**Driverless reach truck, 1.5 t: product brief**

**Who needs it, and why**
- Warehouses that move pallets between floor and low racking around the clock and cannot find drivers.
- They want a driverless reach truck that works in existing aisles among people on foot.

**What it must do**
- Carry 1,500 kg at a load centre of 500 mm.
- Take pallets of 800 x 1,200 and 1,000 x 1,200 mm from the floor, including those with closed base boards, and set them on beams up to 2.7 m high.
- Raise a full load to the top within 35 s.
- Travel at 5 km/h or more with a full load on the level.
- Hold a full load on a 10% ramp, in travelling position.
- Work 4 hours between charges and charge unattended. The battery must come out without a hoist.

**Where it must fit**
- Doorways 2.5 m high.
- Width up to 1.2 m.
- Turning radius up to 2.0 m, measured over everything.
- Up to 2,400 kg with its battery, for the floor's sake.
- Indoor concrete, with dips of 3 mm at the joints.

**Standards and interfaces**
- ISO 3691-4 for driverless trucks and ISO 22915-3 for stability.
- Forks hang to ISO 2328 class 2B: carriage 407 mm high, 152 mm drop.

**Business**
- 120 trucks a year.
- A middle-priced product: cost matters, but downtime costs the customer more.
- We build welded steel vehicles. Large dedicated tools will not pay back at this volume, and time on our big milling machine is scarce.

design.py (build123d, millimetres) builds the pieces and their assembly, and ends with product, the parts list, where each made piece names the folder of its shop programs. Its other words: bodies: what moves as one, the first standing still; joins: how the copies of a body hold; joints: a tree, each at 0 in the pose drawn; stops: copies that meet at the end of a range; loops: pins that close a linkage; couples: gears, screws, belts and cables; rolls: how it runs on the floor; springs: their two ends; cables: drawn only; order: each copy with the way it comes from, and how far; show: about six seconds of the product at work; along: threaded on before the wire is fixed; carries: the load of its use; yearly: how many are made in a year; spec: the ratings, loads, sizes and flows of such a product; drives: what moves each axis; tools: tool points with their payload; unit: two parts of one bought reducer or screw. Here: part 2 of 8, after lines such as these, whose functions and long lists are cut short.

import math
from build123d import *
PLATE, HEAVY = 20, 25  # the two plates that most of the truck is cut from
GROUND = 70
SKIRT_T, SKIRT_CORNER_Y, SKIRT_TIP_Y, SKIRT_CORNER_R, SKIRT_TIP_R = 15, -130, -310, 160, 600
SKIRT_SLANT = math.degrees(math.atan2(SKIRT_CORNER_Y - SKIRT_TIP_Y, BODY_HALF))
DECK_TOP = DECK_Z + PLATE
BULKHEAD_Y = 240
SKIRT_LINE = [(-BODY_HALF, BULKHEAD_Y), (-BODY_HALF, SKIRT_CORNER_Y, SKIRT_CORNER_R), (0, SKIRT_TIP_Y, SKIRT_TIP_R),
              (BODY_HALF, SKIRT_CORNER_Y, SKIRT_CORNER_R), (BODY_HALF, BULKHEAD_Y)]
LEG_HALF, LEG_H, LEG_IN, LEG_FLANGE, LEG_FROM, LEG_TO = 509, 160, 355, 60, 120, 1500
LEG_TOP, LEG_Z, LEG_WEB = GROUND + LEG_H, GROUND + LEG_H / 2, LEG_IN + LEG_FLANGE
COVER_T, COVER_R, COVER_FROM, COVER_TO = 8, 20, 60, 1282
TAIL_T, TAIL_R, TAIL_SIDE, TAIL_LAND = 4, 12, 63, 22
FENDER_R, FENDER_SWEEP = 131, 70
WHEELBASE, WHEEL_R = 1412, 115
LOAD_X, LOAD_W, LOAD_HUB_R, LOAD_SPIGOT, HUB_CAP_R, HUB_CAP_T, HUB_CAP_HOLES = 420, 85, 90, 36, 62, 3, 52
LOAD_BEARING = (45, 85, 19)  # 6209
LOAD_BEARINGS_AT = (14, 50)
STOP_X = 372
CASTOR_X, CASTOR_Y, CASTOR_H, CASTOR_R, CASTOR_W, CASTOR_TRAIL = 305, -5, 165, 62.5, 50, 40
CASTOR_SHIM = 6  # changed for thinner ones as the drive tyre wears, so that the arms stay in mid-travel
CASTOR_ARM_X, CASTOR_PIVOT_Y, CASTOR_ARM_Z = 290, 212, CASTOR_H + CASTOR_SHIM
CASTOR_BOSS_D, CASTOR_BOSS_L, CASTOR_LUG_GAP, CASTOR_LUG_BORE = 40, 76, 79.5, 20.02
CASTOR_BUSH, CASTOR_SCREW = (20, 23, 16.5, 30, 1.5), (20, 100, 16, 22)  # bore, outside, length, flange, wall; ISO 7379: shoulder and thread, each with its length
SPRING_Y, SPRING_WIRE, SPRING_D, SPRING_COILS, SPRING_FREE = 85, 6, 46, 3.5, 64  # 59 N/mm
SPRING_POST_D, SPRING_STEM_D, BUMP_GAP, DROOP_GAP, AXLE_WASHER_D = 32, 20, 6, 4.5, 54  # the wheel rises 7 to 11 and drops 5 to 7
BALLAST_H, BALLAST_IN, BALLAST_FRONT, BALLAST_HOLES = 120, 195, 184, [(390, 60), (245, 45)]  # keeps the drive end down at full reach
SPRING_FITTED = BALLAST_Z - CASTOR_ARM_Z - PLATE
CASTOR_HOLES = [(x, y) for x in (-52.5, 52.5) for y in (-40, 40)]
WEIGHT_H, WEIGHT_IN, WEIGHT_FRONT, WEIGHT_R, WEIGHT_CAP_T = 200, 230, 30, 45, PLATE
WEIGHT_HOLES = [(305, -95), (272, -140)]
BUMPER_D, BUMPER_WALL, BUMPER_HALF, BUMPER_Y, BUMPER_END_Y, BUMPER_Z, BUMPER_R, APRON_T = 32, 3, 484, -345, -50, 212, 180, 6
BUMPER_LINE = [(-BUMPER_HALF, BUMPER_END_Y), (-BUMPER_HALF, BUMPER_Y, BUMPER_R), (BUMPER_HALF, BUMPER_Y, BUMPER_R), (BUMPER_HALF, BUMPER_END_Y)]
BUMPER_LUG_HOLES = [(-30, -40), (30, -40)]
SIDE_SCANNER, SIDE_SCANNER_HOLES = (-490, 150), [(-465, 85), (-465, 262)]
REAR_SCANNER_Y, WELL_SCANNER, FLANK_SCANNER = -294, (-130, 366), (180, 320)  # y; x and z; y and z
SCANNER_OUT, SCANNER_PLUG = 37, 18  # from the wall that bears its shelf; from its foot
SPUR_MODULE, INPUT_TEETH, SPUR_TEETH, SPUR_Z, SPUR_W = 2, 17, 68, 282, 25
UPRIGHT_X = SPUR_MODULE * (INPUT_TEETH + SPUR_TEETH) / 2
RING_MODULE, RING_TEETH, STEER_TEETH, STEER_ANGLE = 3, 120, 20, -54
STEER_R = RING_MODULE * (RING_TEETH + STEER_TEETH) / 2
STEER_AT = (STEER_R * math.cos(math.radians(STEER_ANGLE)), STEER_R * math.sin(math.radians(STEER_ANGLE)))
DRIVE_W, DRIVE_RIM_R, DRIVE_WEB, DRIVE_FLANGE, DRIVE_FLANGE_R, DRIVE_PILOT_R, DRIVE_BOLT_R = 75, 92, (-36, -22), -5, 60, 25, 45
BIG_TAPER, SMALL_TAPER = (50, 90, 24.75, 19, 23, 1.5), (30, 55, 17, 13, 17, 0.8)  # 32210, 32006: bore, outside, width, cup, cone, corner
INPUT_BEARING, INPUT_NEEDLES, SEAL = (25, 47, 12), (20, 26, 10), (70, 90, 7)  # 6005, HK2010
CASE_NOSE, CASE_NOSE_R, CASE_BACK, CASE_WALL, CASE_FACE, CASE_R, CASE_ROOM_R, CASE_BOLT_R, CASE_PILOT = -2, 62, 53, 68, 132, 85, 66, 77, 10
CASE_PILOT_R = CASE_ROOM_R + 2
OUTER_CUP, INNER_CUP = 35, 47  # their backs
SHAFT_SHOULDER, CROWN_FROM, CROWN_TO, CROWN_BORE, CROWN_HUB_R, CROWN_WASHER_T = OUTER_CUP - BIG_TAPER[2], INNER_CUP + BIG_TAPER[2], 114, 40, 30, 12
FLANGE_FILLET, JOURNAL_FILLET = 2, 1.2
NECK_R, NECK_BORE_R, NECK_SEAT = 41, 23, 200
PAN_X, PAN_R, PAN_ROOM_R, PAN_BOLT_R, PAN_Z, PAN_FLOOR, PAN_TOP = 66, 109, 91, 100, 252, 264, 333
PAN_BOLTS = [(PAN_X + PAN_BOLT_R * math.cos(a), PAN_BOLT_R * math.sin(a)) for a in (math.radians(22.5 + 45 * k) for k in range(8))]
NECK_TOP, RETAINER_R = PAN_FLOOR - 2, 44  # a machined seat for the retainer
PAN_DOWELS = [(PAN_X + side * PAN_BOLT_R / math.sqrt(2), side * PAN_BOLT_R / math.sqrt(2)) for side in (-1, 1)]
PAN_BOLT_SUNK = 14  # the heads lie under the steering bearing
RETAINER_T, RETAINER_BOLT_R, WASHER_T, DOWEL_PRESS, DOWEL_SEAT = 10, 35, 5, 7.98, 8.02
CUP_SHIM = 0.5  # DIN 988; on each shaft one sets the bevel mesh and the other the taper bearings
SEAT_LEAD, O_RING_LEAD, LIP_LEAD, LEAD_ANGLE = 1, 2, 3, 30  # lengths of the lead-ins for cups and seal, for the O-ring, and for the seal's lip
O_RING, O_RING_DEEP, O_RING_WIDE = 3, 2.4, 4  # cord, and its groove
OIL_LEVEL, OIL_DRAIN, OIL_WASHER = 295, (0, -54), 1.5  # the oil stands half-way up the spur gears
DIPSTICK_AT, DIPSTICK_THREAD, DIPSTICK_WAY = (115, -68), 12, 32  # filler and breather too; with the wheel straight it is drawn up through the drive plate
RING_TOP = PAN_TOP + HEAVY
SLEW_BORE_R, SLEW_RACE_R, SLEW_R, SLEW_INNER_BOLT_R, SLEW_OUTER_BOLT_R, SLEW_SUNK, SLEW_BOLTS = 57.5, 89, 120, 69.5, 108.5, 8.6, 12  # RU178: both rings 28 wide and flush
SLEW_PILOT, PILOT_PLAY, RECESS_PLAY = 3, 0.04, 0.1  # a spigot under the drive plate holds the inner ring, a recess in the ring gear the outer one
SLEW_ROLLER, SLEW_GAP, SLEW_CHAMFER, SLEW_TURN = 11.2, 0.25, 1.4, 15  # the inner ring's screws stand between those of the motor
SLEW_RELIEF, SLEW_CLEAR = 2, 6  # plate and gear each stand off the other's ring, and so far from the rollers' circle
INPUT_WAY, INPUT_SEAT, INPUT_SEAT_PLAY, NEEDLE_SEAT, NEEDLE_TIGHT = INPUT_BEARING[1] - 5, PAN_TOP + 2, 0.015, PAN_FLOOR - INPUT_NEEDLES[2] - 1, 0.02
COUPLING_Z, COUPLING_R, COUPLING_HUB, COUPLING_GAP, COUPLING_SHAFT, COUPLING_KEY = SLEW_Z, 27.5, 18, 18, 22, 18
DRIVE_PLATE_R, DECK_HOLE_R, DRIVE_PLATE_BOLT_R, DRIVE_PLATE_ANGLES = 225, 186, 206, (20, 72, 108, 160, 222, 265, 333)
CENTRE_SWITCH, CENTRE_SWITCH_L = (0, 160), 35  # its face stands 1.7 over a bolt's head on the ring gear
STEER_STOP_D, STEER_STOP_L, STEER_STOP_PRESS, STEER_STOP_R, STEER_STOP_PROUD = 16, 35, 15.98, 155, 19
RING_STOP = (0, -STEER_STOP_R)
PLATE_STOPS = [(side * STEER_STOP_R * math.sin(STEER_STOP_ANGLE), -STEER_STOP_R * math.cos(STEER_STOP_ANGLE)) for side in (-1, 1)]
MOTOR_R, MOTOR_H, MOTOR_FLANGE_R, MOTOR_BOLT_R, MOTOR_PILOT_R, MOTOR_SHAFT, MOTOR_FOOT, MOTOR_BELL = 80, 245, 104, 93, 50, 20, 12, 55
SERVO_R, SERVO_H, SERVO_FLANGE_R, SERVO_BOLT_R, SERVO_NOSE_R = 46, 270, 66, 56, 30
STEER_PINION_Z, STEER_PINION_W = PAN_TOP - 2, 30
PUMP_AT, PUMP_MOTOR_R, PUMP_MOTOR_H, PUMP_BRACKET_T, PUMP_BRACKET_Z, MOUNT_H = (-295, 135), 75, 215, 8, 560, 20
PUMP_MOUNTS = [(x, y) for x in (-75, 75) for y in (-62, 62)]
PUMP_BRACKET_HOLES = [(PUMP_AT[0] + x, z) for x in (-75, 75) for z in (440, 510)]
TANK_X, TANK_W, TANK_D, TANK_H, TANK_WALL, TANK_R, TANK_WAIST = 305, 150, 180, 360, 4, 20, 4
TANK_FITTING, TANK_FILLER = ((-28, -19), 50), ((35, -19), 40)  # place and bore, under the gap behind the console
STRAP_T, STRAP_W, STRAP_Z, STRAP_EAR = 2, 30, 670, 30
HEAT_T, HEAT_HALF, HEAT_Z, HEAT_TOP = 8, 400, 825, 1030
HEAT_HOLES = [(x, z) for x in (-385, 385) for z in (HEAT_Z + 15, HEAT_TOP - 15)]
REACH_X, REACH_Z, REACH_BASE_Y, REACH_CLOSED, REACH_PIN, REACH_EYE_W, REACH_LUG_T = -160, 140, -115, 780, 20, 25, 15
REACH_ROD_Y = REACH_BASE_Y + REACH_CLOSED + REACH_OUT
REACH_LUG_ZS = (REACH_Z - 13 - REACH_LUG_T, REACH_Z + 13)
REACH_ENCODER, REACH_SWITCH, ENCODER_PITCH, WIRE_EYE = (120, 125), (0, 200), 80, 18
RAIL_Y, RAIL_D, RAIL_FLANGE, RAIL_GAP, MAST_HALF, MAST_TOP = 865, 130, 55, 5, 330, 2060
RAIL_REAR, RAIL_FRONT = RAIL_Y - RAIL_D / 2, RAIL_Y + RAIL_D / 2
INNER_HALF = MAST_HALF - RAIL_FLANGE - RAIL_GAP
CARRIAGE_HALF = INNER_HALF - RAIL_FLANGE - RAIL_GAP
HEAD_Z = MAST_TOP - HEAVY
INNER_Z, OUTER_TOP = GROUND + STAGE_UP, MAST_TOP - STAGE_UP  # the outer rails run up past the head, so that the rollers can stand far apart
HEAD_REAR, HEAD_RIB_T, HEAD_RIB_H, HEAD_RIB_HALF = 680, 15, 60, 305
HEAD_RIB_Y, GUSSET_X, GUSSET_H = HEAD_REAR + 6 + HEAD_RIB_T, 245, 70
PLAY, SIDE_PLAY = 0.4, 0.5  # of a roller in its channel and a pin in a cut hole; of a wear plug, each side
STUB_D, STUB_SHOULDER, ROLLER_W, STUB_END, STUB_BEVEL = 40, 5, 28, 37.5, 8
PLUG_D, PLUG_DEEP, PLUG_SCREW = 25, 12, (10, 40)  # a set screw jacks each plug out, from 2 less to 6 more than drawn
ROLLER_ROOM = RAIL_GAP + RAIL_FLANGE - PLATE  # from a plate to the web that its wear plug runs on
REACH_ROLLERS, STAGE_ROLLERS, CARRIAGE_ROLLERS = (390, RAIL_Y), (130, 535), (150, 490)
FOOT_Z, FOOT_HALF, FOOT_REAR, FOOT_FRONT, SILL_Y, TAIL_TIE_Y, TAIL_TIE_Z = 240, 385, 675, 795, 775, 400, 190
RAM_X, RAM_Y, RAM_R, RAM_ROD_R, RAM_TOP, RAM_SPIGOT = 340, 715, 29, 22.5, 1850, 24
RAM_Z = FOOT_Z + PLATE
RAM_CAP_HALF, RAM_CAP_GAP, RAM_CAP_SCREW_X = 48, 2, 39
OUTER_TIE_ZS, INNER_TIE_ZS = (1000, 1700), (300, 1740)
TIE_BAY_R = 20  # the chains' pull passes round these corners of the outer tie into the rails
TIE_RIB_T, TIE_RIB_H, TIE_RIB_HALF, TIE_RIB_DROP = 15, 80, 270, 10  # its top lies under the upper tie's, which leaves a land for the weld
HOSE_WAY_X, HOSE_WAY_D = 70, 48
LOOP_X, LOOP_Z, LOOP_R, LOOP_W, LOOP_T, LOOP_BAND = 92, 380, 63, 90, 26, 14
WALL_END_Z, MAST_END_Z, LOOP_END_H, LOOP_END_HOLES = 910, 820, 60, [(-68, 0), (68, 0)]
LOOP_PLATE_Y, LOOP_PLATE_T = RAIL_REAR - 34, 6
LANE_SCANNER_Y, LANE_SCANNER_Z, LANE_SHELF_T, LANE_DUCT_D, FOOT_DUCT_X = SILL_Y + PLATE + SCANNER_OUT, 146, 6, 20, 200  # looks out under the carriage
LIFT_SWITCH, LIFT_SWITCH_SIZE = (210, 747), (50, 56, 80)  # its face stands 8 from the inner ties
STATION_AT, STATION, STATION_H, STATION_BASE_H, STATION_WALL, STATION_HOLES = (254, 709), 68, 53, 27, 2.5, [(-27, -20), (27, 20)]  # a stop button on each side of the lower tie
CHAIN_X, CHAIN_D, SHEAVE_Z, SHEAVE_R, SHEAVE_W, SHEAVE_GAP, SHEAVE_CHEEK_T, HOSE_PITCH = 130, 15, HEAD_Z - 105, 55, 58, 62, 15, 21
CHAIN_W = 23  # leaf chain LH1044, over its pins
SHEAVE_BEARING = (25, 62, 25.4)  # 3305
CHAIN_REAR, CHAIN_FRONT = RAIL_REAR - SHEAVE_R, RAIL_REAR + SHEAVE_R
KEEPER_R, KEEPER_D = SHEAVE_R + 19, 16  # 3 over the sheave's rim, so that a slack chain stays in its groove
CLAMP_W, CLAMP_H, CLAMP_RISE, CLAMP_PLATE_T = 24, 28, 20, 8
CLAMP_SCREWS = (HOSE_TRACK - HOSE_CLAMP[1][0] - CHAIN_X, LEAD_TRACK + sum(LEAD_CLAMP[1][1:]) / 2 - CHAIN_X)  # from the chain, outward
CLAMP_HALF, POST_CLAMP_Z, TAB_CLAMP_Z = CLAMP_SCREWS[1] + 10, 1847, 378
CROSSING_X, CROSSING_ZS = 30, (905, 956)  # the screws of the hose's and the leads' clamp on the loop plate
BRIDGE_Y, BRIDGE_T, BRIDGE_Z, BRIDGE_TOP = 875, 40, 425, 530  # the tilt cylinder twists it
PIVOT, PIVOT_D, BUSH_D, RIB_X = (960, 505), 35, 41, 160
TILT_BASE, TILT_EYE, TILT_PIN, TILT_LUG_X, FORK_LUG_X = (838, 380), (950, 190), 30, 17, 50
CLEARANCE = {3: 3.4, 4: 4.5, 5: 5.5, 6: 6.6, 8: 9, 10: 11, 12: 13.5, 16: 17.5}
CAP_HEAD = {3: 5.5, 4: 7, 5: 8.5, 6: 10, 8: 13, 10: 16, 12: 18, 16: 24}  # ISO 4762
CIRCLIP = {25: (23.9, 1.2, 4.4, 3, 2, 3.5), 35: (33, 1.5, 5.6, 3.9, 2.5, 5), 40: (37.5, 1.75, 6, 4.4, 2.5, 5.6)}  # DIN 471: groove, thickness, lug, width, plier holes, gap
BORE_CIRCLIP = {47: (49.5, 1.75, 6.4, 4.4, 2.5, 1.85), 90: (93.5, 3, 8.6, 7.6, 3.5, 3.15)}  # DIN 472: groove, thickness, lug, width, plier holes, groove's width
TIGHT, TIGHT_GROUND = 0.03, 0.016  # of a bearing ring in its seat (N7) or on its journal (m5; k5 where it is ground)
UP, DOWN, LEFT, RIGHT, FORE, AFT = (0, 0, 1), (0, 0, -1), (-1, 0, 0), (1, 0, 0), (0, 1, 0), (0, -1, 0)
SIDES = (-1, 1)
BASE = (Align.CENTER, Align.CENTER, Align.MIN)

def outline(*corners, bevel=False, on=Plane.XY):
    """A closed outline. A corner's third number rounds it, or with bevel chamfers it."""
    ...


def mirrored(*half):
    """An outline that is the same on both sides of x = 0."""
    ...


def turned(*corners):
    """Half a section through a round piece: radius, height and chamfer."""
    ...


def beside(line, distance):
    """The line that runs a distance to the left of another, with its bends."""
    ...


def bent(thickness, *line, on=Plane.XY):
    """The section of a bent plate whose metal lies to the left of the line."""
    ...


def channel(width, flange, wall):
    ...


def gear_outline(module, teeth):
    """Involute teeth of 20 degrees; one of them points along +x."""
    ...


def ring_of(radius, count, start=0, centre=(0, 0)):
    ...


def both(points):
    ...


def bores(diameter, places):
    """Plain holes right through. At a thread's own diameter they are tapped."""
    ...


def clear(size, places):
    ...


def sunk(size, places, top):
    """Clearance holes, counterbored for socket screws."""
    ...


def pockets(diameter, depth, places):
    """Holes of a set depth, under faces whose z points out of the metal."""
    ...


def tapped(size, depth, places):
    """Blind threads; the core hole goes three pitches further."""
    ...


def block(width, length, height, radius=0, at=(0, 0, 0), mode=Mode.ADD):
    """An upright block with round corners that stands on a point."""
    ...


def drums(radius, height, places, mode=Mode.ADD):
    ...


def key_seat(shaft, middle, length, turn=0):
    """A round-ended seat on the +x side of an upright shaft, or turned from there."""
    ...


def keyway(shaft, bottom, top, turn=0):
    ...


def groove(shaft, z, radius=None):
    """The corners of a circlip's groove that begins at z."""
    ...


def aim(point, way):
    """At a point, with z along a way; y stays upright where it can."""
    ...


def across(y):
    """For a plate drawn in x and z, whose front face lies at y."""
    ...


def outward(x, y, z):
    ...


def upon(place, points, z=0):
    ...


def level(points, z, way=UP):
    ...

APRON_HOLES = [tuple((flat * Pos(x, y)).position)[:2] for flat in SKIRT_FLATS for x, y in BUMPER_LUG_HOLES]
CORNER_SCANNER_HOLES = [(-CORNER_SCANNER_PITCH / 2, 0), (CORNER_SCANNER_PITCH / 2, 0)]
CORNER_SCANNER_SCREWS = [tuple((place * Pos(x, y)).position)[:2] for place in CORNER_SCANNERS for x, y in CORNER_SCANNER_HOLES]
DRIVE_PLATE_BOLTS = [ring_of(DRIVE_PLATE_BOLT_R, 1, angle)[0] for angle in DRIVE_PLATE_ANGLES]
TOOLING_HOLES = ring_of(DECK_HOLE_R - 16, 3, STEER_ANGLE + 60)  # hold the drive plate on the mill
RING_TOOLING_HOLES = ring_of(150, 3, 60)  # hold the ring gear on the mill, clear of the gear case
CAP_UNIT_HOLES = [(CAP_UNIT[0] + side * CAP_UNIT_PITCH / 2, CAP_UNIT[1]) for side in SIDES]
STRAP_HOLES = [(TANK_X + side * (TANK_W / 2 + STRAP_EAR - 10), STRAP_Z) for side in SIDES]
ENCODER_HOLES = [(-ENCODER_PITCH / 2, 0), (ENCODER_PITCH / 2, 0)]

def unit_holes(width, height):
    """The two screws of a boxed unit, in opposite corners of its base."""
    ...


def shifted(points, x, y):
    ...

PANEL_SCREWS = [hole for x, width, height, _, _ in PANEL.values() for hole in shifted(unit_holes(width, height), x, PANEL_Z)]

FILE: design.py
def make_leg_cover():
    depth, half, radius = LEG_HALF - LEG_WEB, LEG_H / 2, COVER_R
    with BuildPart() as cover:
        extrude(bent(COVER_T, (-half, depth), (-half, 0, radius), (half, 0, radius), (half, depth)), amount=COVER_TO - COVER_FROM)
        block(LEG_H, 2 * SKIRT_T, BULKHEAD_Y - COVER_FROM, at=(0, depth, 0), mode=Mode.SUBTRACT)  # round the skirt
        pockets(6, COVER_T, [place for x, y in SIDE_SCANNER_HOLES for place in outward(half, LEG_HALF + x, y - COVER_FROM)])
    return cover.part


def make_leg_tail():
    half, length = LEG_H / 2, TAIL_SIDE * math.sqrt(2)
    with BuildPart() as tail:
        extrude(bent(TAIL_T, (-half, length), (-half, 0, TAIL_R), (half, 0, TAIL_R), (half, length)), amount=length / 2, both=True)
        plan = outline((0, -length / 2), (TAIL_LAND, -length / 2), (TAIL_LAND + length / 2, 0), (TAIL_LAND, length / 2), (0, length / 2), on=Plane.YZ)
        extrude(plan, amount=half, both=True, mode=Mode.INTERSECT)
    return tail.part


def make_fender():
    top, sweep = WHEEL_R + FENDER_R, math.radians(FENDER_SWEEP)
    reach = FENDER_R * math.tan(sweep / 2)
    nose = (WHEELBASE + reach + (reach + 20) * math.cos(sweep), top - (reach + 20) * math.sin(sweep))
    with BuildPart() as fender:
        extrude(bent(COVER_T, nose, (WHEELBASE + reach, top, FENDER_R), (COVER_TO, top, 3 * COVER_T), (COVER_TO, GROUND)), amount=LEG_HALF - LEG_WEB)
    return fender.part


def make_stub_axle():
    seat, start = LOAD_BEARING[0] / 2, LOAD_X - LEG_WEB + LOAD_BEARINGS_AT[0]
    end = LOAD_X - LEG_WEB + LOAD_BEARINGS_AT[1] + LOAD_BEARING[2] - 0.5
    with BuildPart() as axle:
        revolve(turned((0, -HEAVY), (LOAD_SPIGOT / 2, -HEAVY, 2), (LOAD_SPIGOT / 2, 0), (35, 0), (35, 10, 1), (27, 10), (27, start), (seat, start), (seat, end, 1), (0, end)), Axis.Z)
        tapped(12, 24, level([(0, 0)], end))
    return axle.part


def make_wheel_hub():
    seat, first, second = (LOAD_BEARING[1] - TIGHT) / 2, LOAD_BEARINGS_AT[0] + LOAD_BEARING[2], LOAD_BEARINGS_AT[1] - 0.2
    with BuildPart() as hub:
        revolve(turned((seat, 0, 1), (LOAD_HUB_R, 0, 1), (LOAD_HUB_R, LOAD_W, 1), (seat, LOAD_W, 1), (seat, second), (seat - 4, second), (seat - 4, first), (seat, first)), Axis.Z)
        tapped(5, 10, level(ring_of(HUB_CAP_HOLES, 3, 90), LOAD_W))
    return hub.part


def sleeve(bore, diameter, length):
    with BuildPart() as ring:
        revolve(turned((bore / 2, 0, 0.3), (diameter / 2, 0, 0.3), (diameter / 2, length, 0.3), (bore / 2, length, 0.3)), Axis.Z)
    return ring.part


def make_wheel_spacer():
    return sleeve(LOAD_BEARING[0] + 0.3, 54, LOAD_BEARINGS_AT[1] - LOAD_BEARINGS_AT[0] - LOAD_BEARING[2])


def end_washer(diameter, size):
    with BuildPart() as washer:
        Cylinder(diameter / 2, WASHER_T, align=BASE)
        clear(size, [(0, 0)])
    return washer.part


def make_axle_washer():
    return end_washer(AXLE_WASHER_D, 12)


def make_shaft_washer():
    return end_washer(38, 8)


def make_hub_cap():
    with BuildPart() as cap:
        Cylinder(HUB_CAP_R, HUB_CAP_T, align=BASE)
        clear(5, ring_of(HUB_CAP_HOLES, 3, 90))
    return cap.part


def make_reach_stop():
    height, wide = LEG_H - 2 * HEAVY - 1, LEG_WEB - HEAVY - STOP_X - 0.5
    with BuildPart() as stop:
        block(2 * wide, height, HEAVY, 3, at=(0, -height / 2, 0))
        tapped(12, 24, [aim((0, 0, HEAVY / 2), FORE)])
    return stop.part


def make_castor_arm():
    rear, front, tail, neck = CASTOR_Y - 60, CASTOR_Y + 60, CASTOR_PIVOT_Y - CASTOR_BOSS_D / 2, CASTOR_BOSS_L / 2 - 4
    with BuildPart() as arm:
        extrude(outline((CASTOR_X - 70, rear, 10), (CASTOR_X + 70, rear, 10), (CASTOR_X + 70, front, 20), (CASTOR_ARM_X + neck, LEG_FROM + 10, 40), (CASTOR_ARM_X + neck, tail),
                        (CASTOR_ARM_X - neck, tail), (CASTOR_ARM_X - neck, LEG_FROM + 10, 40), (CASTOR_X - 70, front, 20)), amount=PLATE)
        bores(10, shifted(CASTOR_HOLES, CASTOR_X, CASTOR_Y))
        bores(SPRING_STEM_D + 4, [(CASTOR_ARM_X, SPRING_Y)])
    return arm.part


def make_castor_boss():
    bore, outside = CASTOR_BUSH[1] / 2, CASTOR_BOSS_D / 2
    with BuildPart() as boss:
        revolve(turned((bore, 0, 1), (outside, 0, 0.5), (outside, CASTOR_BOSS_L, 0.5), (bore, CASTOR_BOSS_L, 1)), Axis.Z)
    return boss.part


def castor_lug(hole):
    """The lugs are welded on blank; then each pair is drilled, reamed and tapped in line."""
    with BuildPart() as lug:
        extrude(outline((BULKHEAD_Y - CASTOR_PIVOT_Y, -35), (BULKHEAD_Y - CASTOR_PIVOT_Y, 35), (-24, 20, 18), (-24, -20, 18)), amount=PLATE)
        bores(hole, [(0, 0)])
    return lug.part


def make_inner_castor_lug():
    return castor_lug(CASTOR_LUG_BORE)


def make_outer_castor_lug():
    return castor_lug(CASTOR_SCREW[2])


def make_castor_spring():
    return make_ring(SPRING_D - 2 * SPRING_WIRE, SPRING_D, SPRING_FITTED)


SPRING_POST_L = SPRING_FITTED + PLATE + DROOP_GAP


def make_spring_post():
    """Guides the spring. Its shoulder stops the arm's rise, and a washer on its end stops the fall."""
    bore, shoulder = CLEARANCE[12] / 2, SPRING_FITTED - BUMP_GAP
    with BuildPart() as post:
        revolve(turned((bore, 0), (SPRING_POST_D / 2, 0, 0.5), (SPRING_POST_D / 2, shoulder), (SPRING_STEM_D / 2, shoulder), (SPRING_STEM_D / 2, SPRING_POST_L, 0.5), (bore, SPRING_POST_L)), Axis.Z)
    return post.part


def make_ballast():
    right, corner, radius = beside(SKIRT_LINE, SKIRT_T + 3)[3]
    tail = BALLAST_IN + 18  # passes the reach anchors on its way up
    rear = corner - (right - tail) * math.tan(math.radians(SKIRT_SLANT))
    seat = [(CASTOR_ARM_X, SPRING_Y)]
    with BuildPart() as slab:
        extrude(outline((tail, rear, 10), (right, corner, radius), (right, LEG_FROM - 3, 10), (LEG_IN - 3, LEG_FROM - 3, 3), (LEG_IN - 3, BALLAST_FRONT, 10),
                        (BALLAST_IN, BALLAST_FRONT, 10), (BALLAST_IN, CASTOR_Y - 60, 200)), amount=BALLAST_H)
        clear(16, WEIGHT_HOLES + BALLAST_HOLES)
        tapped(12, 25, level(seat, BALLAST_H) + level(seat, 0, DOWN))
    return slab.part


def make_castor_shim():
    with BuildPart() as shim:
        block(135, 110, CASTOR_SHIM, 10)
        clear(10, CASTOR_HOLES)
    return shim.part


def make_reach_anchor():
    with BuildPart() as lug:
        extrude(outline((REACH_X - 26, REACH_BASE_Y + 24, 20), (REACH_X + 26, REACH_BASE_Y + 24, 20), (REACH_X + 70, SKIRT_TIP_Y), (REACH_X - 70, SKIRT_TIP_Y)), amount=REACH_LUG_T)
        extrude(outline(*beside(SKIRT_LINE, SKIRT_T)), amount=REACH_LUG_T, mode=Mode.INTERSECT)
        bores(REACH_PIN + PLAY, [(REACH_X, REACH_BASE_Y)])
    return lug.part


def weight_plan():
    """Follows the skirt's right corner."""
    right, corner, radius = beside(SKIRT_LINE, SKIRT_T)[3]
    rear = corner - (right - WEIGHT_IN) * math.tan(math.radians(SKIRT_SLANT))
    return outline((WEIGHT_IN, WEIGHT_FRONT, WEIGHT_R), (WEIGHT_IN, rear, WEIGHT_R), (right, corner, radius), (right, WEIGHT_FRONT, WEIGHT_R))


def make_corner_weight():
    with BuildPart() as weight:
        extrude(weight_plan(), amount=WEIGHT_H)
        tapped(16, 32, level(WEIGHT_HOLES, WEIGHT_H) + level(WEIGHT_HOLES, 0, DOWN))
    return weight.part


def make_weight_cap():
    with BuildPart() as cap:
        extrude(weight_plan(), amount=WEIGHT_CAP_T)
        clear(16, WEIGHT_HOLES)
        bores(8, CAP_UNIT_HOLES)
    return cap.part


def bent_bar(line, diameter, wall=0):
    """A rod or tube along a line in the XY plane, whose bends have one radius."""
    with BuildPart() as bar:
        with BuildLine() as path:
            FilletPolyline(*[corner[:2] for corner in line], radius=line[1][2])
        with BuildSketch(Plane(path.line @ 0, z_dir=path.line % 0)):
            Circle(diameter / 2)
            if wall:
                Circle(diameter / 2 - wall, mode=Mode.SUBTRACT)
        sweep()
    return bar.part


def make_bumper():
    return bent_bar(BUMPER_LINE, BUMPER_D, BUMPER_WALL)


def make_apron():
    with BuildPart() as apron:
        extrude(outline(*beside(BUMPER_LINE, BUMPER_D / 2)), amount=APRON_T)
        extrude(outline(*beside(SKIRT_LINE, -2)), amount=APRON_T, mode=Mode.SUBTRACT)
        clear(10, APRON_HOLES)
        clear(5, CORNER_SCANNER_SCREWS + shifted(CORNER_SCANNER_HOLES, 0, REAR_SCANNER_Y))
    return apron.part


def make_bumper_lug():
    with BuildPart() as lug:
        extrude(mirrored((55, 0), (50, -62, 12)), amount=SKIRT_T)
        bores(10, BUMPER_LUG_HOLES)
    return lug.part


# ================================================================ drive unit
AXLE = aim((0, 0, WHEEL_R), RIGHT)  # its z is the truck's x
WHEEL_AXIS = Axis((0, 0, WHEEL_R), RIGHT)
WHEEL_CLIPS = (OUTER_CUP, INNER_CUP - CUP_SHIM - BORE_CIRCLIP[BIG_TAPER[1]][1])  # the cups' backs bear on two circlips, so that one straight bore takes both
WHEEL_GROOVES = (WHEEL_CLIPS[0] + BORE_CIRCLIP[BIG_TAPER[1]][1] - BORE_CIRCLIP[BIG_TAPER[1]][5], WHEEL_CLIPS[1])


def gear_case_outside():
    """Nose, barrel, neck and pan; their cast ends are coned, so that they draw."""
    with BuildPart() as outside:
        revolve(AXLE * turned((0, CASE_NOSE), (CASE_NOSE_R, CASE_NOSE), (CASE_NOSE_R, CASE_BACK - 4, 4), (CASE_R, CASE_BACK, 4), (CASE_R, CASE_FACE), (0, CASE_FACE)), WHEEL_AXIS)
        drums(NECK_R, PAN_FLOOR - WHEEL_R - 30, [(UPRIGHT_X, 0, WHEEL_R + 30)])
        revolve(Pos(PAN_X, 0) * turned((0, PAN_Z - 18), (PAN_R, PAN_Z, 4), (PAN_R, PAN_TOP), (0, PAN_TOP)), Axis((PAN_X, 0, 0), UP))
        fillet([edge for edge in outside.edges().filter_by(GeomType.BSPLINE) if edge.center().Z > NECK_SEAT], 5)
    return outside.part


def gear_case_room():
    with BuildPart() as room:
        drums(CASE_ROOM_R, CASE_FACE - CASE_WALL, [AXLE * Pos(0, 0, CASE_WALL)])
        drums(NECK_BORE_R, PAN_FLOOR - WHEEL_R - 55, [(UPRIGHT_X, 0, WHEEL_R + 55)])
        drums(PAN_ROOM_R, PAN_TOP - PAN_FLOOR, [(PAN_X, 0, PAN_FLOOR)])
        rims = room.edges().filter_by(GeomType.CIRCLE)
        fillet([rim for rim in rims if (round(rim.radius), round(rim.arc_center.X), round(rim.arc_center.Z)) in ((CASE_ROOM_R, CASE_WALL, WHEEL_R), (PAN_ROOM_R, PAN_X, PAN_FLOOR))], 4)
    return room.part


def lead_in(diameter, length, mouth):
    """A cone in the mouth of a bore, whose z points out of the metal."""
    with Locations(mouth):
        Cone(diameter / 2, diameter / 2 + length * math.tan(math.radians(LEAD_ANGLE)), length, align=(Align.CENTER, Align.CENTER, Align.MAX), mode=Mode.SUBTRACT)


def make_gear_case():
    with BuildPart() as case:
        add(gear_case_outside())
        add(gear_case_room(), mode=Mode.SUBTRACT)
        side, top = AXLE * Pos(0, 0, CASE_FACE), Pos(UPRIGHT_X, 0, NECK_TOP)
        drums(RETAINER_R + 1, PAN_FLOOR - NECK_TOP, [top], Mode.SUBTRACT)
        pockets(2 * CASE_PILOT_R, CASE_PILOT + 1, [side])
        pockets(BIG_TAPER[1] - TIGHT, CASE_FACE - CASE_NOSE, [side])
        floor, *_, width = BORE_CIRCLIP[BIG_TAPER[1]]
        drums(floor / 2, width, [AXLE * Pos(0, 0, x) for x in WHEEL_GROOVES], Mode.SUBTRACT)
        pockets(INPUT_NEEDLES[1] - NEEDLE_TIGHT, PAN_FLOOR - NEEDLE_SEAT, [(0, 0, PAN_FLOOR)])
        lead_in(INPUT_NEEDLES[1] - NEEDLE_TIGHT, SEAT_LEAD, Pos(0, 0, PAN_FLOOR))
        pockets(SMALL_TAPER[1] - TIGHT, NECK_TOP - NECK_SEAT + CUP_SHIM, [top])
        lead_in(2 * CASE_PILOT_R, O_RING_LEAD, side)
        lead_in(BIG_TAPER[1] - TIGHT, SEAT_LEAD, AXLE * Pos(0, 0, CASE_WALL))
        lead_in(BIG_TAPER[1] - TIGHT, SEAT_LEAD, aim((CASE_NOSE, 0, WHEEL_R), LEFT))
        lead_in(SMALL_TAPER[1] - TIGHT, SEAT_LEAD, top)
        tapped(8, 18, upon(side, ring_of(CASE_BOLT_R, 6)))
        tapped(8, 16, level(PAN_BOLTS, PAN_TOP))
        tapped(6, 12, upon(top, ring_of(RETAINER_BOLT_R, 3)))
        pockets(DOWEL_PRESS, 14, level(PAN_DOWELS, PAN_TOP))
    return case.part


COVER_FLANGE, COVER_END, O_RING_AT = CASE_FACE + 10, 150, CASE_FACE - CASE_PILOT / 2


def make_case_cover():
    start, room = CASE_FACE - CASE_PILOT, CROWN_HUB_R + 3
    pilot, floor, near, far = CASE_PILOT_R - 0.03, CASE_PILOT_R - O_RING_DEEP, O_RING_AT - O_RING_WIDE / 2, O_RING_AT + O_RING_WIDE / 2
    with BuildPart() as cover:
        revolve(turned((room, start, 0.5), (pilot, start, 1), (pilot, near), (floor, near), (floor, far), (pilot, far), (pilot, CASE_FACE), (CASE_R, CASE_FACE), (CASE_R, COVER_FLANGE, 1), (42, COVER_FLANGE),
                       (38, COVER_END), (0, COVER_END), (0, COVER_END - 12), (room, COVER_END - 12)), Axis.Z)
        bores(10, [OIL_DRAIN])
        clear(8, ring_of(CASE_BOLT_R, 6))
    return cover.part


CROWN_KEY = (CROWN_BORE, CROWN_TO - 21, 36)  # shaft, middle, length
JOURNAL_END = CROWN_FROM - JOURNAL_FILLET
CROWN_KEY_TURNS = (0, 180)  # two keys share the brake's torque


def make_wheel_shaft():
    track, journal, step, end = SEAL[0] / 2, (BIG_TAPER[0] + TIGHT_GROUND) / 2, JOURNAL_END, CROWN_TO - 0.5
    with BuildPart() as shaft:
        revolve(turned((0, DRIVE_WEB[0]), (DRIVE_PILOT_R - 0.03, DRIVE_WEB[0], 1), (DRIVE_PILOT_R - 0.03, DRIVE_WEB[1]), (DRIVE_FLANGE_R, DRIVE_WEB[1], 1), (DRIVE_FLANGE_R, DRIVE_FLANGE, 1),
                       (track, DRIVE_FLANGE), (track, SHAFT_SHOULDER - LIP_LEAD), (track - LIP_LEAD * math.tan(math.radians(LEAD_ANGLE)), SHAFT_SHOULDER), (journal, SHAFT_SHOULDER),
                       (journal, step, 1), (CROWN_BORE / 2, step), (CROWN_BORE / 2, end, 0.5), (0, end)), Axis.Z)
        for radius, z, size in ((track, DRIVE_FLANGE, FLANGE_FILLET), (journal, SHAFT_SHOULDER, JOURNAL_FILLET), (CROWN_BORE / 2, step, JOURNAL_FILLET)):
            fillet(shaft.edges().filter_by(GeomType.CIRCLE).sort_by_distance((radius, 0, z))[0], size)
        for turn in CROWN_KEY_TURNS:
            key_seat(*CROWN_KEY, turn)
        bores(12, ring_of(DRIVE_BOLT_R, 5))
        tapped(12, 26, level([(0, 0)], end))
    return shaft.part


CONE_FRONTS = (SHAFT_SHOULDER + BIG_TAPER[4], CROWN_FROM - BIG_TAPER[4])


def make_cone_spacer():
    return sleeve(BIG_TAPER[0] + 0.2, 58, CONE_FRONTS[1] - CONE_FRONTS[0] - CUP_SHIM)


def make_crown_washer():
    with BuildPart() as washer:  # clamps crown wheel, cones and spacer against the shaft's shoulder
        Cylinder(CROWN_HUB_R - 2, CROWN_WASHER_T, align=BASE)
        clear(12, [(0, 0)])
    return washer.part


def make_bearing_retainer():
    with BuildPart() as ring:
        Cylinder(RETAINER_R, RETAINER_T, align=BASE)
        bores(SMALL_TAPER[1] - 7, [(0, 0)])
        clear(6, ring_of(RETAINER_BOLT_R, 3))
    return ring.part


def gear_blank(module, teeth, width, bore):
    tip = module * (teeth + 2) / 2
    with BuildPart() as blank:
        revolve(turned((bore / 2, 0), (tip, 0), (tip, width), (bore / 2, width)), Axis.Z)
    return blank.part


def spur_gear(module, teeth, width, bore):
    with BuildPart() as gear:
        extrude(gear_outline(module, teeth), amount=width)
        bores(bore, [(0, 0)])
        keyway(bore, 0, width)
    return gear.part


SPUR_GEAR = (SPUR_MODULE, SPUR_TEETH, SPUR_W, 25)
STEERING_PINION = (RING_MODULE, STEER_TEETH, STEER_PINION_W, MOTOR_SHAFT)


def make_spur_gear():
    return spur_gear(*SPUR_GEAR)


def make_steering_pinion():
    return spur_gear(*STEERING_PINION)


INPUT_TEETH_Z, INPUT_FOOT, INPUT_TOP, INPUT_CLIP = (SPUR_Z - 2, SPUR_Z + SPUR_W + 2), NEEDLE_SEAT + 1, COUPLING_Z + COUPLING_SHAFT, INPUT_SEAT + INPUT_BEARING[2]
INPUT_KEY = (MOTOR_SHAFT, COUPLING_Z + COUPLING_SHAFT / 2, COUPLING_KEY)


def input_pinion_blank():
    tip, neck, seat, (low, high) = SPUR_MODULE * (INPUT_TEETH + 2) / 2, 14.25, (INPUT_BEARING[0] + TIGHT_GROUND) / 2, INPUT_TEETH_Z
    foot, end = INPUT_NEEDLES[0] / 2, MOTOR_SHAFT / 2
    with BuildPart() as blank:
        revolve(turned((0, INPUT_FOOT), (foot, INPUT_FOOT, 1), (foot, low), (tip, low), (tip, high), (neck, high), (neck, INPUT_SEAT), (seat, INPUT_SEAT), *groove(INPUT_BEARING[0], INPUT_CLIP, seat),
                       (seat, COUPLING_Z, 0.5), (end, COUPLING_Z), (end, INPUT_TOP, 0.5), (0, INPUT_TOP)), Axis.Z)
    return blank.part


def make_input_pinion():
    low, high = INPUT_TEETH_Z
    with BuildPart() as pinion:
        add(input_pinion_blank())
        drums(25, high - low, [(0, 0, low)], Mode.SUBTRACT)
        extrude(Pos(0, 0, low) * gear_outline(SPUR_MODULE, INPUT_TEETH), amount=high - low)
        key_seat(*INPUT_KEY)
    return pinion.part

def make_ring_gear():
    with BuildPart() as gear:  # also the lid of the gear case, above the oil, bedded in sealant that is not drawn
        extrude(gear_outline(RING_MODULE, RING_TEETH), amount=HEAVY)
        top, (floor, *_, width) = Pos(0, 0, HEAVY), BORE_CIRCLIP[INPUT_BEARING[1]]
        pockets(2 * SLEW_R + RECESS_PLAY, SLEW_PILOT, [top])
        pockets(2 * (SLEW_RACE_R + SLEW_CLEAR), SLEW_PILOT + SLEW_RELIEF, [top])  # clears the fixed inner ring
        bores(INPUT_WAY, [(0, 0)])
        pockets(INPUT_BEARING[1] + INPUT_SEAT_PLAY, RING_TOP - INPUT_SEAT, [top])
        lead_in(INPUT_BEARING[1] + INPUT_SEAT_PLAY, SEAT_LEAD, Pos(0, 0, HEAVY - SLEW_PILOT - SLEW_RELIEF))
        drums(floor / 2, width, [(0, 0, INPUT_CLIP - PAN_TOP)], Mode.SUBTRACT)
        clear(8, PAN_BOLTS)
        pockets(CAP_HEAD[8] + 2, PAN_BOLT_SUNK, level(PAN_BOLTS, HEAVY))
        bores(DOWEL_SEAT, PAN_DOWELS)
        bores(STEER_STOP_PRESS, [RING_STOP])
        clear(6, RING_TOOLING_HOLES)
        bores(DIPSTICK_THREAD, [DIPSTICK_AT])
        tapped(8, 14, level(ring_of(SLEW_OUTER_BOLT_R, SLEW_BOLTS), HEAVY - SLEW_PILOT) + level([CENTRE_SWITCH], HEAVY))
    return gear.part


def drive_plate_blank():
    with BuildPart() as plate:
        with BuildSketch():
            Circle(DRIVE_PLATE_R)
            with Locations((STEER_AT[0] / 2, STEER_AT[1] / 2)):
                SlotCenterToCenter(STEER_R, 2 * SERVO_FLANGE_R + 8, rotation=STEER_ANGLE)  # carries the steering motor
        extrude(amount=PLATE)
        bores(2 * MOTOR_PILOT_R, [(0, 0)])
        bores(2 * SERVO_NOSE_R, [STEER_AT])
        bores(DIPSTICK_WAY, [DIPSTICK_AT])
        sunk(8, ring_of(SLEW_INNER_BOLT_R, SLEW_BOLTS, SLEW_TURN), PLATE)
        bores(8, ring_of(MOTOR_BOLT_R, 6) + ring_of(SERVO_BOLT_R, 3, STEER_ANGLE + 60, STEER_AT))
        clear(12, DRIVE_PLATE_BOLTS)
        clear(6, TOOLING_HOLES)
        bores(12, [CENTRE_SWITCH])  # M12 x 1
        bores(STEER_STOP_PRESS, PLATE_STOPS)
    return plate.part


def make_drive_plate():
    with BuildPart() as plate:
        add(drive_plate_blank())
        for inside, depth in ((SLEW_BORE_R - PILOT_PLAY / 2, SLEW_PILOT), (SLEW_RACE_R - SLEW_CLEAR, SLEW_PILOT + SLEW_RELIEF)):  # the inner ring's seat; room for the turning outer ring
            with BuildSketch():
                Circle(SLEW_R + SLEW_RELIEF)
                Circle(inside, mode=Mode.SUBTRACT)
            extrude(amount=depth, mode=Mode.SUBTRACT)
    return plate.part


# ================================================================ hydraulics and power
def make_pump_bracket():
    x, y = PUMP_AT
    side = bent(PUMP_BRACKET_T, (BULKHEAD_Y, DECK_TOP + 35), (BULKHEAD_Y, PUMP_BRACKET_Z, 2.5 * PUMP_BRACKET_T), (y - 85, PUMP_BRACKET_Z), on=Plane.YZ.offset(x))
    with BuildPart() as bracket:
        extrude(side, amount=97, both=True)
        pockets(140, PUMP_BRACKET_T, level([PUMP_AT], PUMP_BRACKET_Z))
        pockets(8, PUMP_BRACKET_T, level(shifted(PUMP_MOUNTS, x, y), PUMP_BRACKET_Z))
        pockets(CLEARANCE[10], PUMP_BRACKET_T, upon(across(BULKHEAD_Y - PUMP_BRACKET_T), PUMP_BRACKET_HOLES))
    return bracket.part


def tank_body(inset):
    """The tank's outside, or with an inset its inside. The strap lies in its waist."""
    middle, half = STRAP_Z - DECK_TOP, STRAP_W / 2 + inset * math.tan(math.pi / 8)
    rows = [(inset, middle - half - TANK_WAIST), (inset + TANK_WAIST, middle - half), (inset + TANK_WAIST, middle + half), (inset, middle + half + TANK_WAIST)]
    with BuildPart() as body:
        with Locations((0, 0, TANK_H / 2)):
            Box(TANK_W - 2 * inset, TANK_D - 2 * inset, TANK_H - 2 * inset)
        fillet(body.edges(), TANK_R - inset)
        block(2 * TANK_W, 2 * TANK_D, 2 * (half + TANK_WAIST), at=(0, 0, rows[0][1]), mode=Mode.SUBTRACT)
        for deep, z in rows:
            with BuildSketch(Plane.XY.offset(z)):
                RectangleRounded(TANK_W - 2 * deep, TANK_D - 2 * deep, TANK_R - deep)
        loft(ruled=True)
    return body.part


def make_tank():
    with BuildPart() as tank:
        add(tank_body(0))
        add(tank_body(TANK_WALL), mode=Mode.SUBTRACT)
        for place, bore in (TANK_FITTING, TANK_FILLER):
            pockets(bore, TANK_WALL, level([place], TANK_H))
    return tank.part


def make_tank_strap():
    half, deep, round_r = TANK_W / 2 - TANK_WAIST + STRAP_T, TANK_WAIST - TANK_D - STRAP_T, TANK_R - TANK_WAIST + STRAP_T
    ear = TANK_W / 2 + STRAP_EAR
    with BuildPart() as strap:
        extrude(bent(STRAP_T, (-ear, -STRAP_T), (-half, -STRAP_T, STRAP_T), (-half, deep, round_r), (half, deep, round_r), (half, -STRAP_T, STRAP_T), (ear, -STRAP_T)), amount=STRAP_W / 2, both=True)
        pockets(CLEARANCE[8], STRAP_T, upon(across(-STRAP_T), shifted(STRAP_HOLES, -TANK_X, -STRAP_Z)))
    return strap.part


def make_heat_plate():
    with BuildPart() as plate:
        extrude(mirrored((HEAT_HALF, HEAT_Z, 8), (HEAT_HALF, HEAT_TOP, 8)), amount=HEAT_T)
        clear(8, HEAT_HOLES)
        bores(6, PANEL_SCREWS)
    return plate.part


# ================================================================ reach frame and outer mast
def make_reach_side():
    rear, low = REACH_ROLLERS[0] - 50, GROUND + 15
    with BuildPart() as side:
        extrude(outline((rear, low, 30), (RAIL_FRONT - 10, low, 10), (RAIL_FRONT - 10, 700, 20), (RAIL_REAR + 10, 700, 20), (FOOT_FRONT, RAM_Z + 60), (FOOT_FRONT, FOOT_Z),
                        (FOOT_REAR, FOOT_Z), (FOOT_REAR - 40, LEG_TOP - 12), (rear, LEG_TOP - 12, 15)), amount=PLATE)
        bores(STUB_D, [(y, LEG_Z) for y in REACH_ROLLERS])
    return side.part


def make_mast_foot():
    with BuildPart() as foot:
        extrude(mirrored((FOOT_HALF, FOOT_REAR, 20), (FOOT_HALF, FOOT_FRONT, 5)), amount=PLATE)
        bores(RAM_SPIGOT + PLAY, both([(RAM_X, RAM_Y)]))
        bores(40, [(REACH_X, REACH_ROD_Y)])  # the cylinder's pin goes in through it
        bores(6, shifted(ENCODER_HOLES, 0, RAM_Y))
        bores(LANE_DUCT_D, [(FOOT_DUCT_X, CHAIN_REAR)])
    return foot.part


def make_mast_sill():
    with BuildPart() as sill:
        extrude(mirrored((MAST_HALF, GROUND + 15), (MAST_HALF, FOOT_Z)), amount=PLATE)
        bores(6, [REACH_ENCODER])
        bores(LANE_DUCT_D, [(0, LANE_SCANNER_Z - SCANNER_PLUG)])
    return sill.part


def make_scanner_shelf():
    with BuildPart() as shelf:
        extrude(mirrored((45, -SCANNER_OUT), (36, 32, 10)), amount=LANE_SHELF_T)
        clear(5, CORNER_SCANNER_HOLES)
    return shelf.part


def make_loop_plate():
    half = LOOP_END_HOLES[1][0] + 10
    with BuildPart() as plate:  # hangs from the lower tie and bears the energy chain's end
        extrude(mirrored((half, MAST_END_Z - LOOP_END_H / 2, 8), (half, OUTER_TIE_ZS[0])), amount=LOOP_PLATE_T)
        bores(6, shifted(LOOP_END_HOLES, 0, MAST_END_Z) + [(CROSSING_X - LOOP_X, z) for z in CROSSING_ZS])
    return plate.part


def make_clamp_post():
    foot, low, top = OUTER_TIE_ZS[1] + HEAVY - POST_CLAMP_Z, -CLAMP_W / 2 - 4, CLAMP_W / 2 + 2
    with BuildPart() as post:  # stands on the upper tie, behind the chain's anchor
        extrude(mirrored((15, foot), (15, low, 8), (CLAMP_HALF, low, 4), (CLAMP_HALF, top, 4)), amount=CLAMP_PLATE_T)
        bores(6, [(x, 0) for x in CLAMP_SCREWS])
    return post.part


def make_clamp_tab():
    with BuildPart() as tab:  # hangs from the carriage's bridge
        extrude(mirrored((CLAMP_HALF, -CLAMP_W / 2 - 2, 4), (CLAMP_HALF, BRIDGE_Z - TAB_CLAMP_Z)), amount=CLAMP_PLATE_T)
        bores(6, [(x, 0) for x in CLAMP_SCREWS])
    return tab.part


def make_reach_tie():
    with BuildPart() as tie:
        block(2 * MAST_HALF, 100, PLATE)
    return tie.part


def make_reach_lug():
    with BuildPart() as lug:
        extrude(mirrored((26, -24, 20), (50, SILL_Y - REACH_ROD_Y)), amount=REACH_LUG_T)
        bores(REACH_PIN + PLAY, [(0, 0)])
    return lug.part


def make_outer_rail():
    with BuildPart() as rail:
        extrude(channel(RAIL_D, RAIL_FLANGE, PLATE), amount=OUTER_TOP - GROUND)
        pockets(CLEARANCE[PLUG_SCREW[0]], PLATE, [aim((0, 0, LEG_Z - GROUND), AFT)])  # the key reaches the front reach stub's screw here
    return rail.part


LIFT_SWITCH_SCREWS = shifted([(-y, x) for x, y in unit_holes(*LIFT_SWITCH_SIZE[:2])], *LIFT_SWITCH)
STATION_SCREWS = [hole for place in both([STATION_AT]) for hole in shifted(STATION_HOLES, *place)]


def make_outer_tie():
    inner, bay, split = MAST_HALF - RAIL_FLANGE, LOOP_PLATE_Y + LOOP_PLATE_T, RAM_Y + RAM_CAP_GAP / 2
    notch, ear = RAM_X - RAM_CAP_HALF - 4, RAM_X + RAM_CAP_HALF
    with BuildPart() as tie:
        extrude(mirrored((notch, FOOT_REAR, 10), (notch, split, 3), (ear, split, 2), (ear, RAIL_REAR - 40, 40), (MAST_HALF + 16, RAIL_Y, 5), (MAST_HALF, RAIL_Y), (MAST_HALF, RAIL_REAR),
                         (inner, RAIL_REAR), (inner, bay, TIE_BAY_R)), amount=HEAVY)
        bores(2 * RAM_R, both([(RAM_X, RAM_Y)]))  # half-round seats for the rams
        clear(16, both([(CHAIN_X, CHAIN_REAR)]))
        bores(HOSE_WAY_D, both([(HOSE_WAY_X, RAM_Y)]))
        bores(20, [(0, RAM_Y)])  # for the encoder's wire
        tapped(8, 18, upon(across(split), both([(RAM_X + side * RAM_CAP_SCREW_X, HEAVY / 2) for side in SIDES])))
        tapped(5, 12, level(LIFT_SWITCH_SCREWS, HEAVY))
        tapped(4, 10, level(STATION_SCREWS, HEAVY))
    return tie.part


def make_tie_rib():
    """Stiffens the upper tie, so that the chains' pull does not bend its welds to the rails."""
    with BuildPart() as rib:
        extrude(mirrored((TIE_RIB_HALF - 80, -TIE_RIB_H, 20), (TIE_RIB_HALF, -30, 10), (TIE_RIB_HALF, 0)), amount=TIE_RIB_T)
    return rib.part


def make_ram_cap():
    """With the tie's seat it grips the barrel all round; its screws are drawn up to 5 N m."""
    back = FOOT_REAR - RAM_Y
    with BuildPart() as cap:
        extrude(mirrored((RAM_CAP_HALF, back, 2), (RAM_CAP_HALF, -RAM_CAP_GAP / 2, 2)), amount=HEAVY)
        bores(2 * RAM_R, [(0, 0)])
        clear(8, upon(across(back), both([(RAM_CAP_SCREW_X, HEAVY / 2)])))
    return cap.part


def stub_blank():
    """Its spigot is pressed into a bored seat, and the bevel behind is filled with weld."""
    seat, spigot, floor = STUB_D / 2, (STUB_D + 2 * TIGHT) / 2, STUB_END - PLUG_DEEP - 2
    with BuildPart() as blank:
        revolve(turned((0, -PLATE), (spigot, -PLATE, STUB_BEVEL), (spigot, 0), (25, 0), (25, STUB_SHOULDER), (seat, STUB_SHOULDER), *groove(STUB_D, STUB_SHOULDER + ROLLER_W), (seat, STUB_END, 0.5),
                       (PLUG_D / 2, STUB_END, 0.5), (PLUG_D / 2, floor), (0, floor)), Axis.Z)
    return blank.part


def make_roller_stub():
    with BuildPart() as stub:
        add(stub_blank())
        bores(PLUG_SCREW[0], [(0, 0)])
    return stub.part


def make_wear_plug():
    face, radius = ROLLER_ROOM - STUB_END - SIDE_PLAY, (PLUG_D + 2 * TIGHT) / 2
    with BuildPart() as plug:
        revolve(turned((0, -PLUG_DEEP), (radius, -PLUG_DEEP, 1), (radius, face, 0.5), (0, face)), Axis.Z)
    return plug.part


def headed_pin(diameter, grip):
    radius = diameter / 2 - 0.02
    with BuildPart() as pin:
        revolve(turned((0, -5), (radius + 4, -5, 1), (radius + 4, 0), (radius, 0), (radius, grip - 0.5, 1), (0, grip - 0.5)), Axis.Z)
        tapped(8, 18, level([(0, 0)], grip - 0.5))
    return pin.part


REACH_GRIP, SHEAVE_GRIP, TILT_GRIP = REACH_LUG_ZS[1] + REACH_LUG_T - REACH_LUG_ZS[0], SHEAVE_GAP + 2 * SHEAVE_CHEEK_T, 2 * (TILT_LUG_X + PLATE)
EYE_GRIP = 2 * (FORK_LUG_X + PLATE)


def make_reach_pin():
    return headed_pin(REACH_PIN, REACH_GRIP)


def make_sheave_pin():
    return headed_pin(SHEAVE_BEARING[0], SHEAVE_GRIP)


def make_tilt_pin():
    return headed_pin(TILT_PIN, TILT_GRIP)


def make_eye_pin():
    return headed_pin(TILT_PIN, EYE_GRIP)


# ================================================================ inner mast
def make_head_gusset():
    """Leads a ram's thrust from the rib into the inner rail."""
    with BuildPart() as gusset:
        extrude(outline((HEAD_RIB_Y, HEAD_Z, 8), (RAIL_REAR, HEAD_Z, 8), (RAIL_REAR, HEAD_Z - GUSSET_H), (HEAD_RIB_Y, HEAD_Z - HEAD_RIB_H + 10), bevel=True), amount=HEAD_RIB_T)
    return gusset.part


def make_inner_rail():
    with BuildPart() as rail:
        extrude(channel(RAIL_D, RAIL_FLANGE, PLATE), amount=HEAD_Z - INNER_Z)
        pockets(STUB_D, PLATE, [aim((0, 0, z - INNER_Z), AFT) for z in STAGE_ROLLERS])
    return rail.part


def make_inner_tie():
    with BuildPart() as tie:
        extrude(mirrored((INNER_HALF - 10, 0, 5), (INNER_HALF - 10, 120, 5)), amount=PLATE)
    return tie.part


def make_mast_head():
    ear, notch = FOOT_HALF - 5, RAIL_REAR - 8
    with BuildPart() as head:
        extrude(mirrored((ear, HEAD_REAR, 30), (ear, RAM_Y + 40, 30), (MAST_HALF, notch, 30), (INNER_HALF, notch, 5), (INNER_HALF, RAIL_FRONT, 2)), amount=HEAVY)
        clear(16, both([(RAM_X, RAM_Y)]))
        tapped(6, 14, level([(0, RAM_Y)], 0, DOWN))  # for the encoder's wire
    return head.part


def make_head_rib():
    """Stiffens the head between the rams."""
    with BuildPart() as rib:
        extrude(mirrored((HEAD_RIB_HALF - 30, -HEAD_RIB_H, 20), (HEAD_RIB_HALF, -20, 10), (HEAD_RIB_HALF, 0)), amount=HEAD_RIB_T)
    return rib.part


def make_sheave_cheek():
    with BuildPart() as cheek:
        extrude(mirrored((30, -30, 22), (40, HEAD_Z - SHEAVE_Z)), amount=SHEAVE_CHEEK_T)
        bores(SHEAVE_BEARING[0] + PLAY, [(0, 0)])
        clear(10, [(0, KEEPER_R)])
    return cheek.part


def make_sheave():
    rim, tread, half, seat, floor = SHEAVE_R + 8, SHEAVE_R - CHAIN_D / 2, SHEAVE_W / 2, (SHEAVE_BEARING[1] - TIGHT) / 2, -SHEAVE_BEARING[2] / 2
    tracks = [(-HOSE_PITCH, 5.5, SHEAVE_R - 5), (0, CHAIN_W / 2 + 1, tread), (HOSE_PITCH, 5.5, SHEAVE_R - 5)]  # hose, chain and cable
    grooves = [corner for z, wide, deep in tracks for corner in ((rim, z - wide), (deep, z - wide), (deep, z + wide), (rim, z + wide))]
    with BuildPart() as sheave:
        revolve(turned((seat - 4, -half, 0.5), (rim, -half, 0.5), *grooves, (rim, half, 0.5), (seat, half, 1), (seat, floor), (seat - 4, floor)), Axis.Z)
    return sheave.part


def make_sheave_spacer():
    return sleeve(SHEAVE_BEARING[0] + 0.2, 33, (SHEAVE_GAP - SHEAVE_BEARING[2]) / 2 - 0.3)


# ================================================================ carriage and fork frame
def make_carriage_side():
    (y, z), rear, low = PIVOT, RAIL_REAR + 15, CARRIAGE_ROLLERS[0] - 45
    with BuildPart() as side:
        extrude(outline((rear, low, 25), (RAIL_FRONT - 15, low, 25), (RAIL_FRONT, z - 130, 60), (y + 33, z - 40, 30), (y + 33, z + 33, 30), (rear, z + 33, 25)), amount=PLATE)
        bores(STUB_D, [(RAIL_Y, height) for height in CARRIAGE_ROLLERS])
        bores(PIVOT_D + PLAY, [PIVOT])
    return side.part


def make_carriage_bridge():
    with BuildPart() as bridge:
        extrude(mirrored((CARRIAGE_HALF - PLATE, BRIDGE_Z), (CARRIAGE_HALF - PLATE, BRIDGE_TOP)), amount=BRIDGE_T)
    return bridge.part


def make_anchor_plate():
    half, rear, front = CARRIAGE_HALF - PLATE, RAIL_REAR + 8, RAIL_FRONT - 22
    with BuildPart() as plate:
        extrude(mirrored((half - 30, rear), (half, rear + 18), (half, front), (85, front, 10), (60, rear + 45, 20)), amount=PLATE)
        clear(16, both([(CHAIN_X, CHAIN_FRONT)]))
    return plate.part


def make_carriage_lug():
    y, z = TILT_BASE
    with BuildPart() as lug:
        extrude(outline((BRIDGE_Y + BRIDGE_T - 8, BRIDGE_Z), (BRIDGE_Y, BRIDGE_Z), (BRIDGE_Y, BRIDGE_TOP - 10), (BRIDGE_Y - 15, BRIDGE_TOP - 10),
                        (y - 32, z + 25, 40), (y - 32, z - 54, 28), (y + 33, z - 16, 28)), amount=PLATE)
        bores(TILT_PIN + PLAY, [TILT_BASE])
    return lug.part


def make_pivot_shaft():
    radius, clip = PIVOT_D / 2, CARRIAGE_HALF + 0.3
    with BuildPart() as shaft:
        revolve(turned((0, -clip - 6), (radius, -clip - 6, 1), *groove(PIVOT_D, -clip - CIRCLIP[PIVOT_D][1] - 0.1), *groove(PIVOT_D, clip), (radius, clip + 6, 1), (0, clip + 6)), Axis.Z)
    return shaft.part
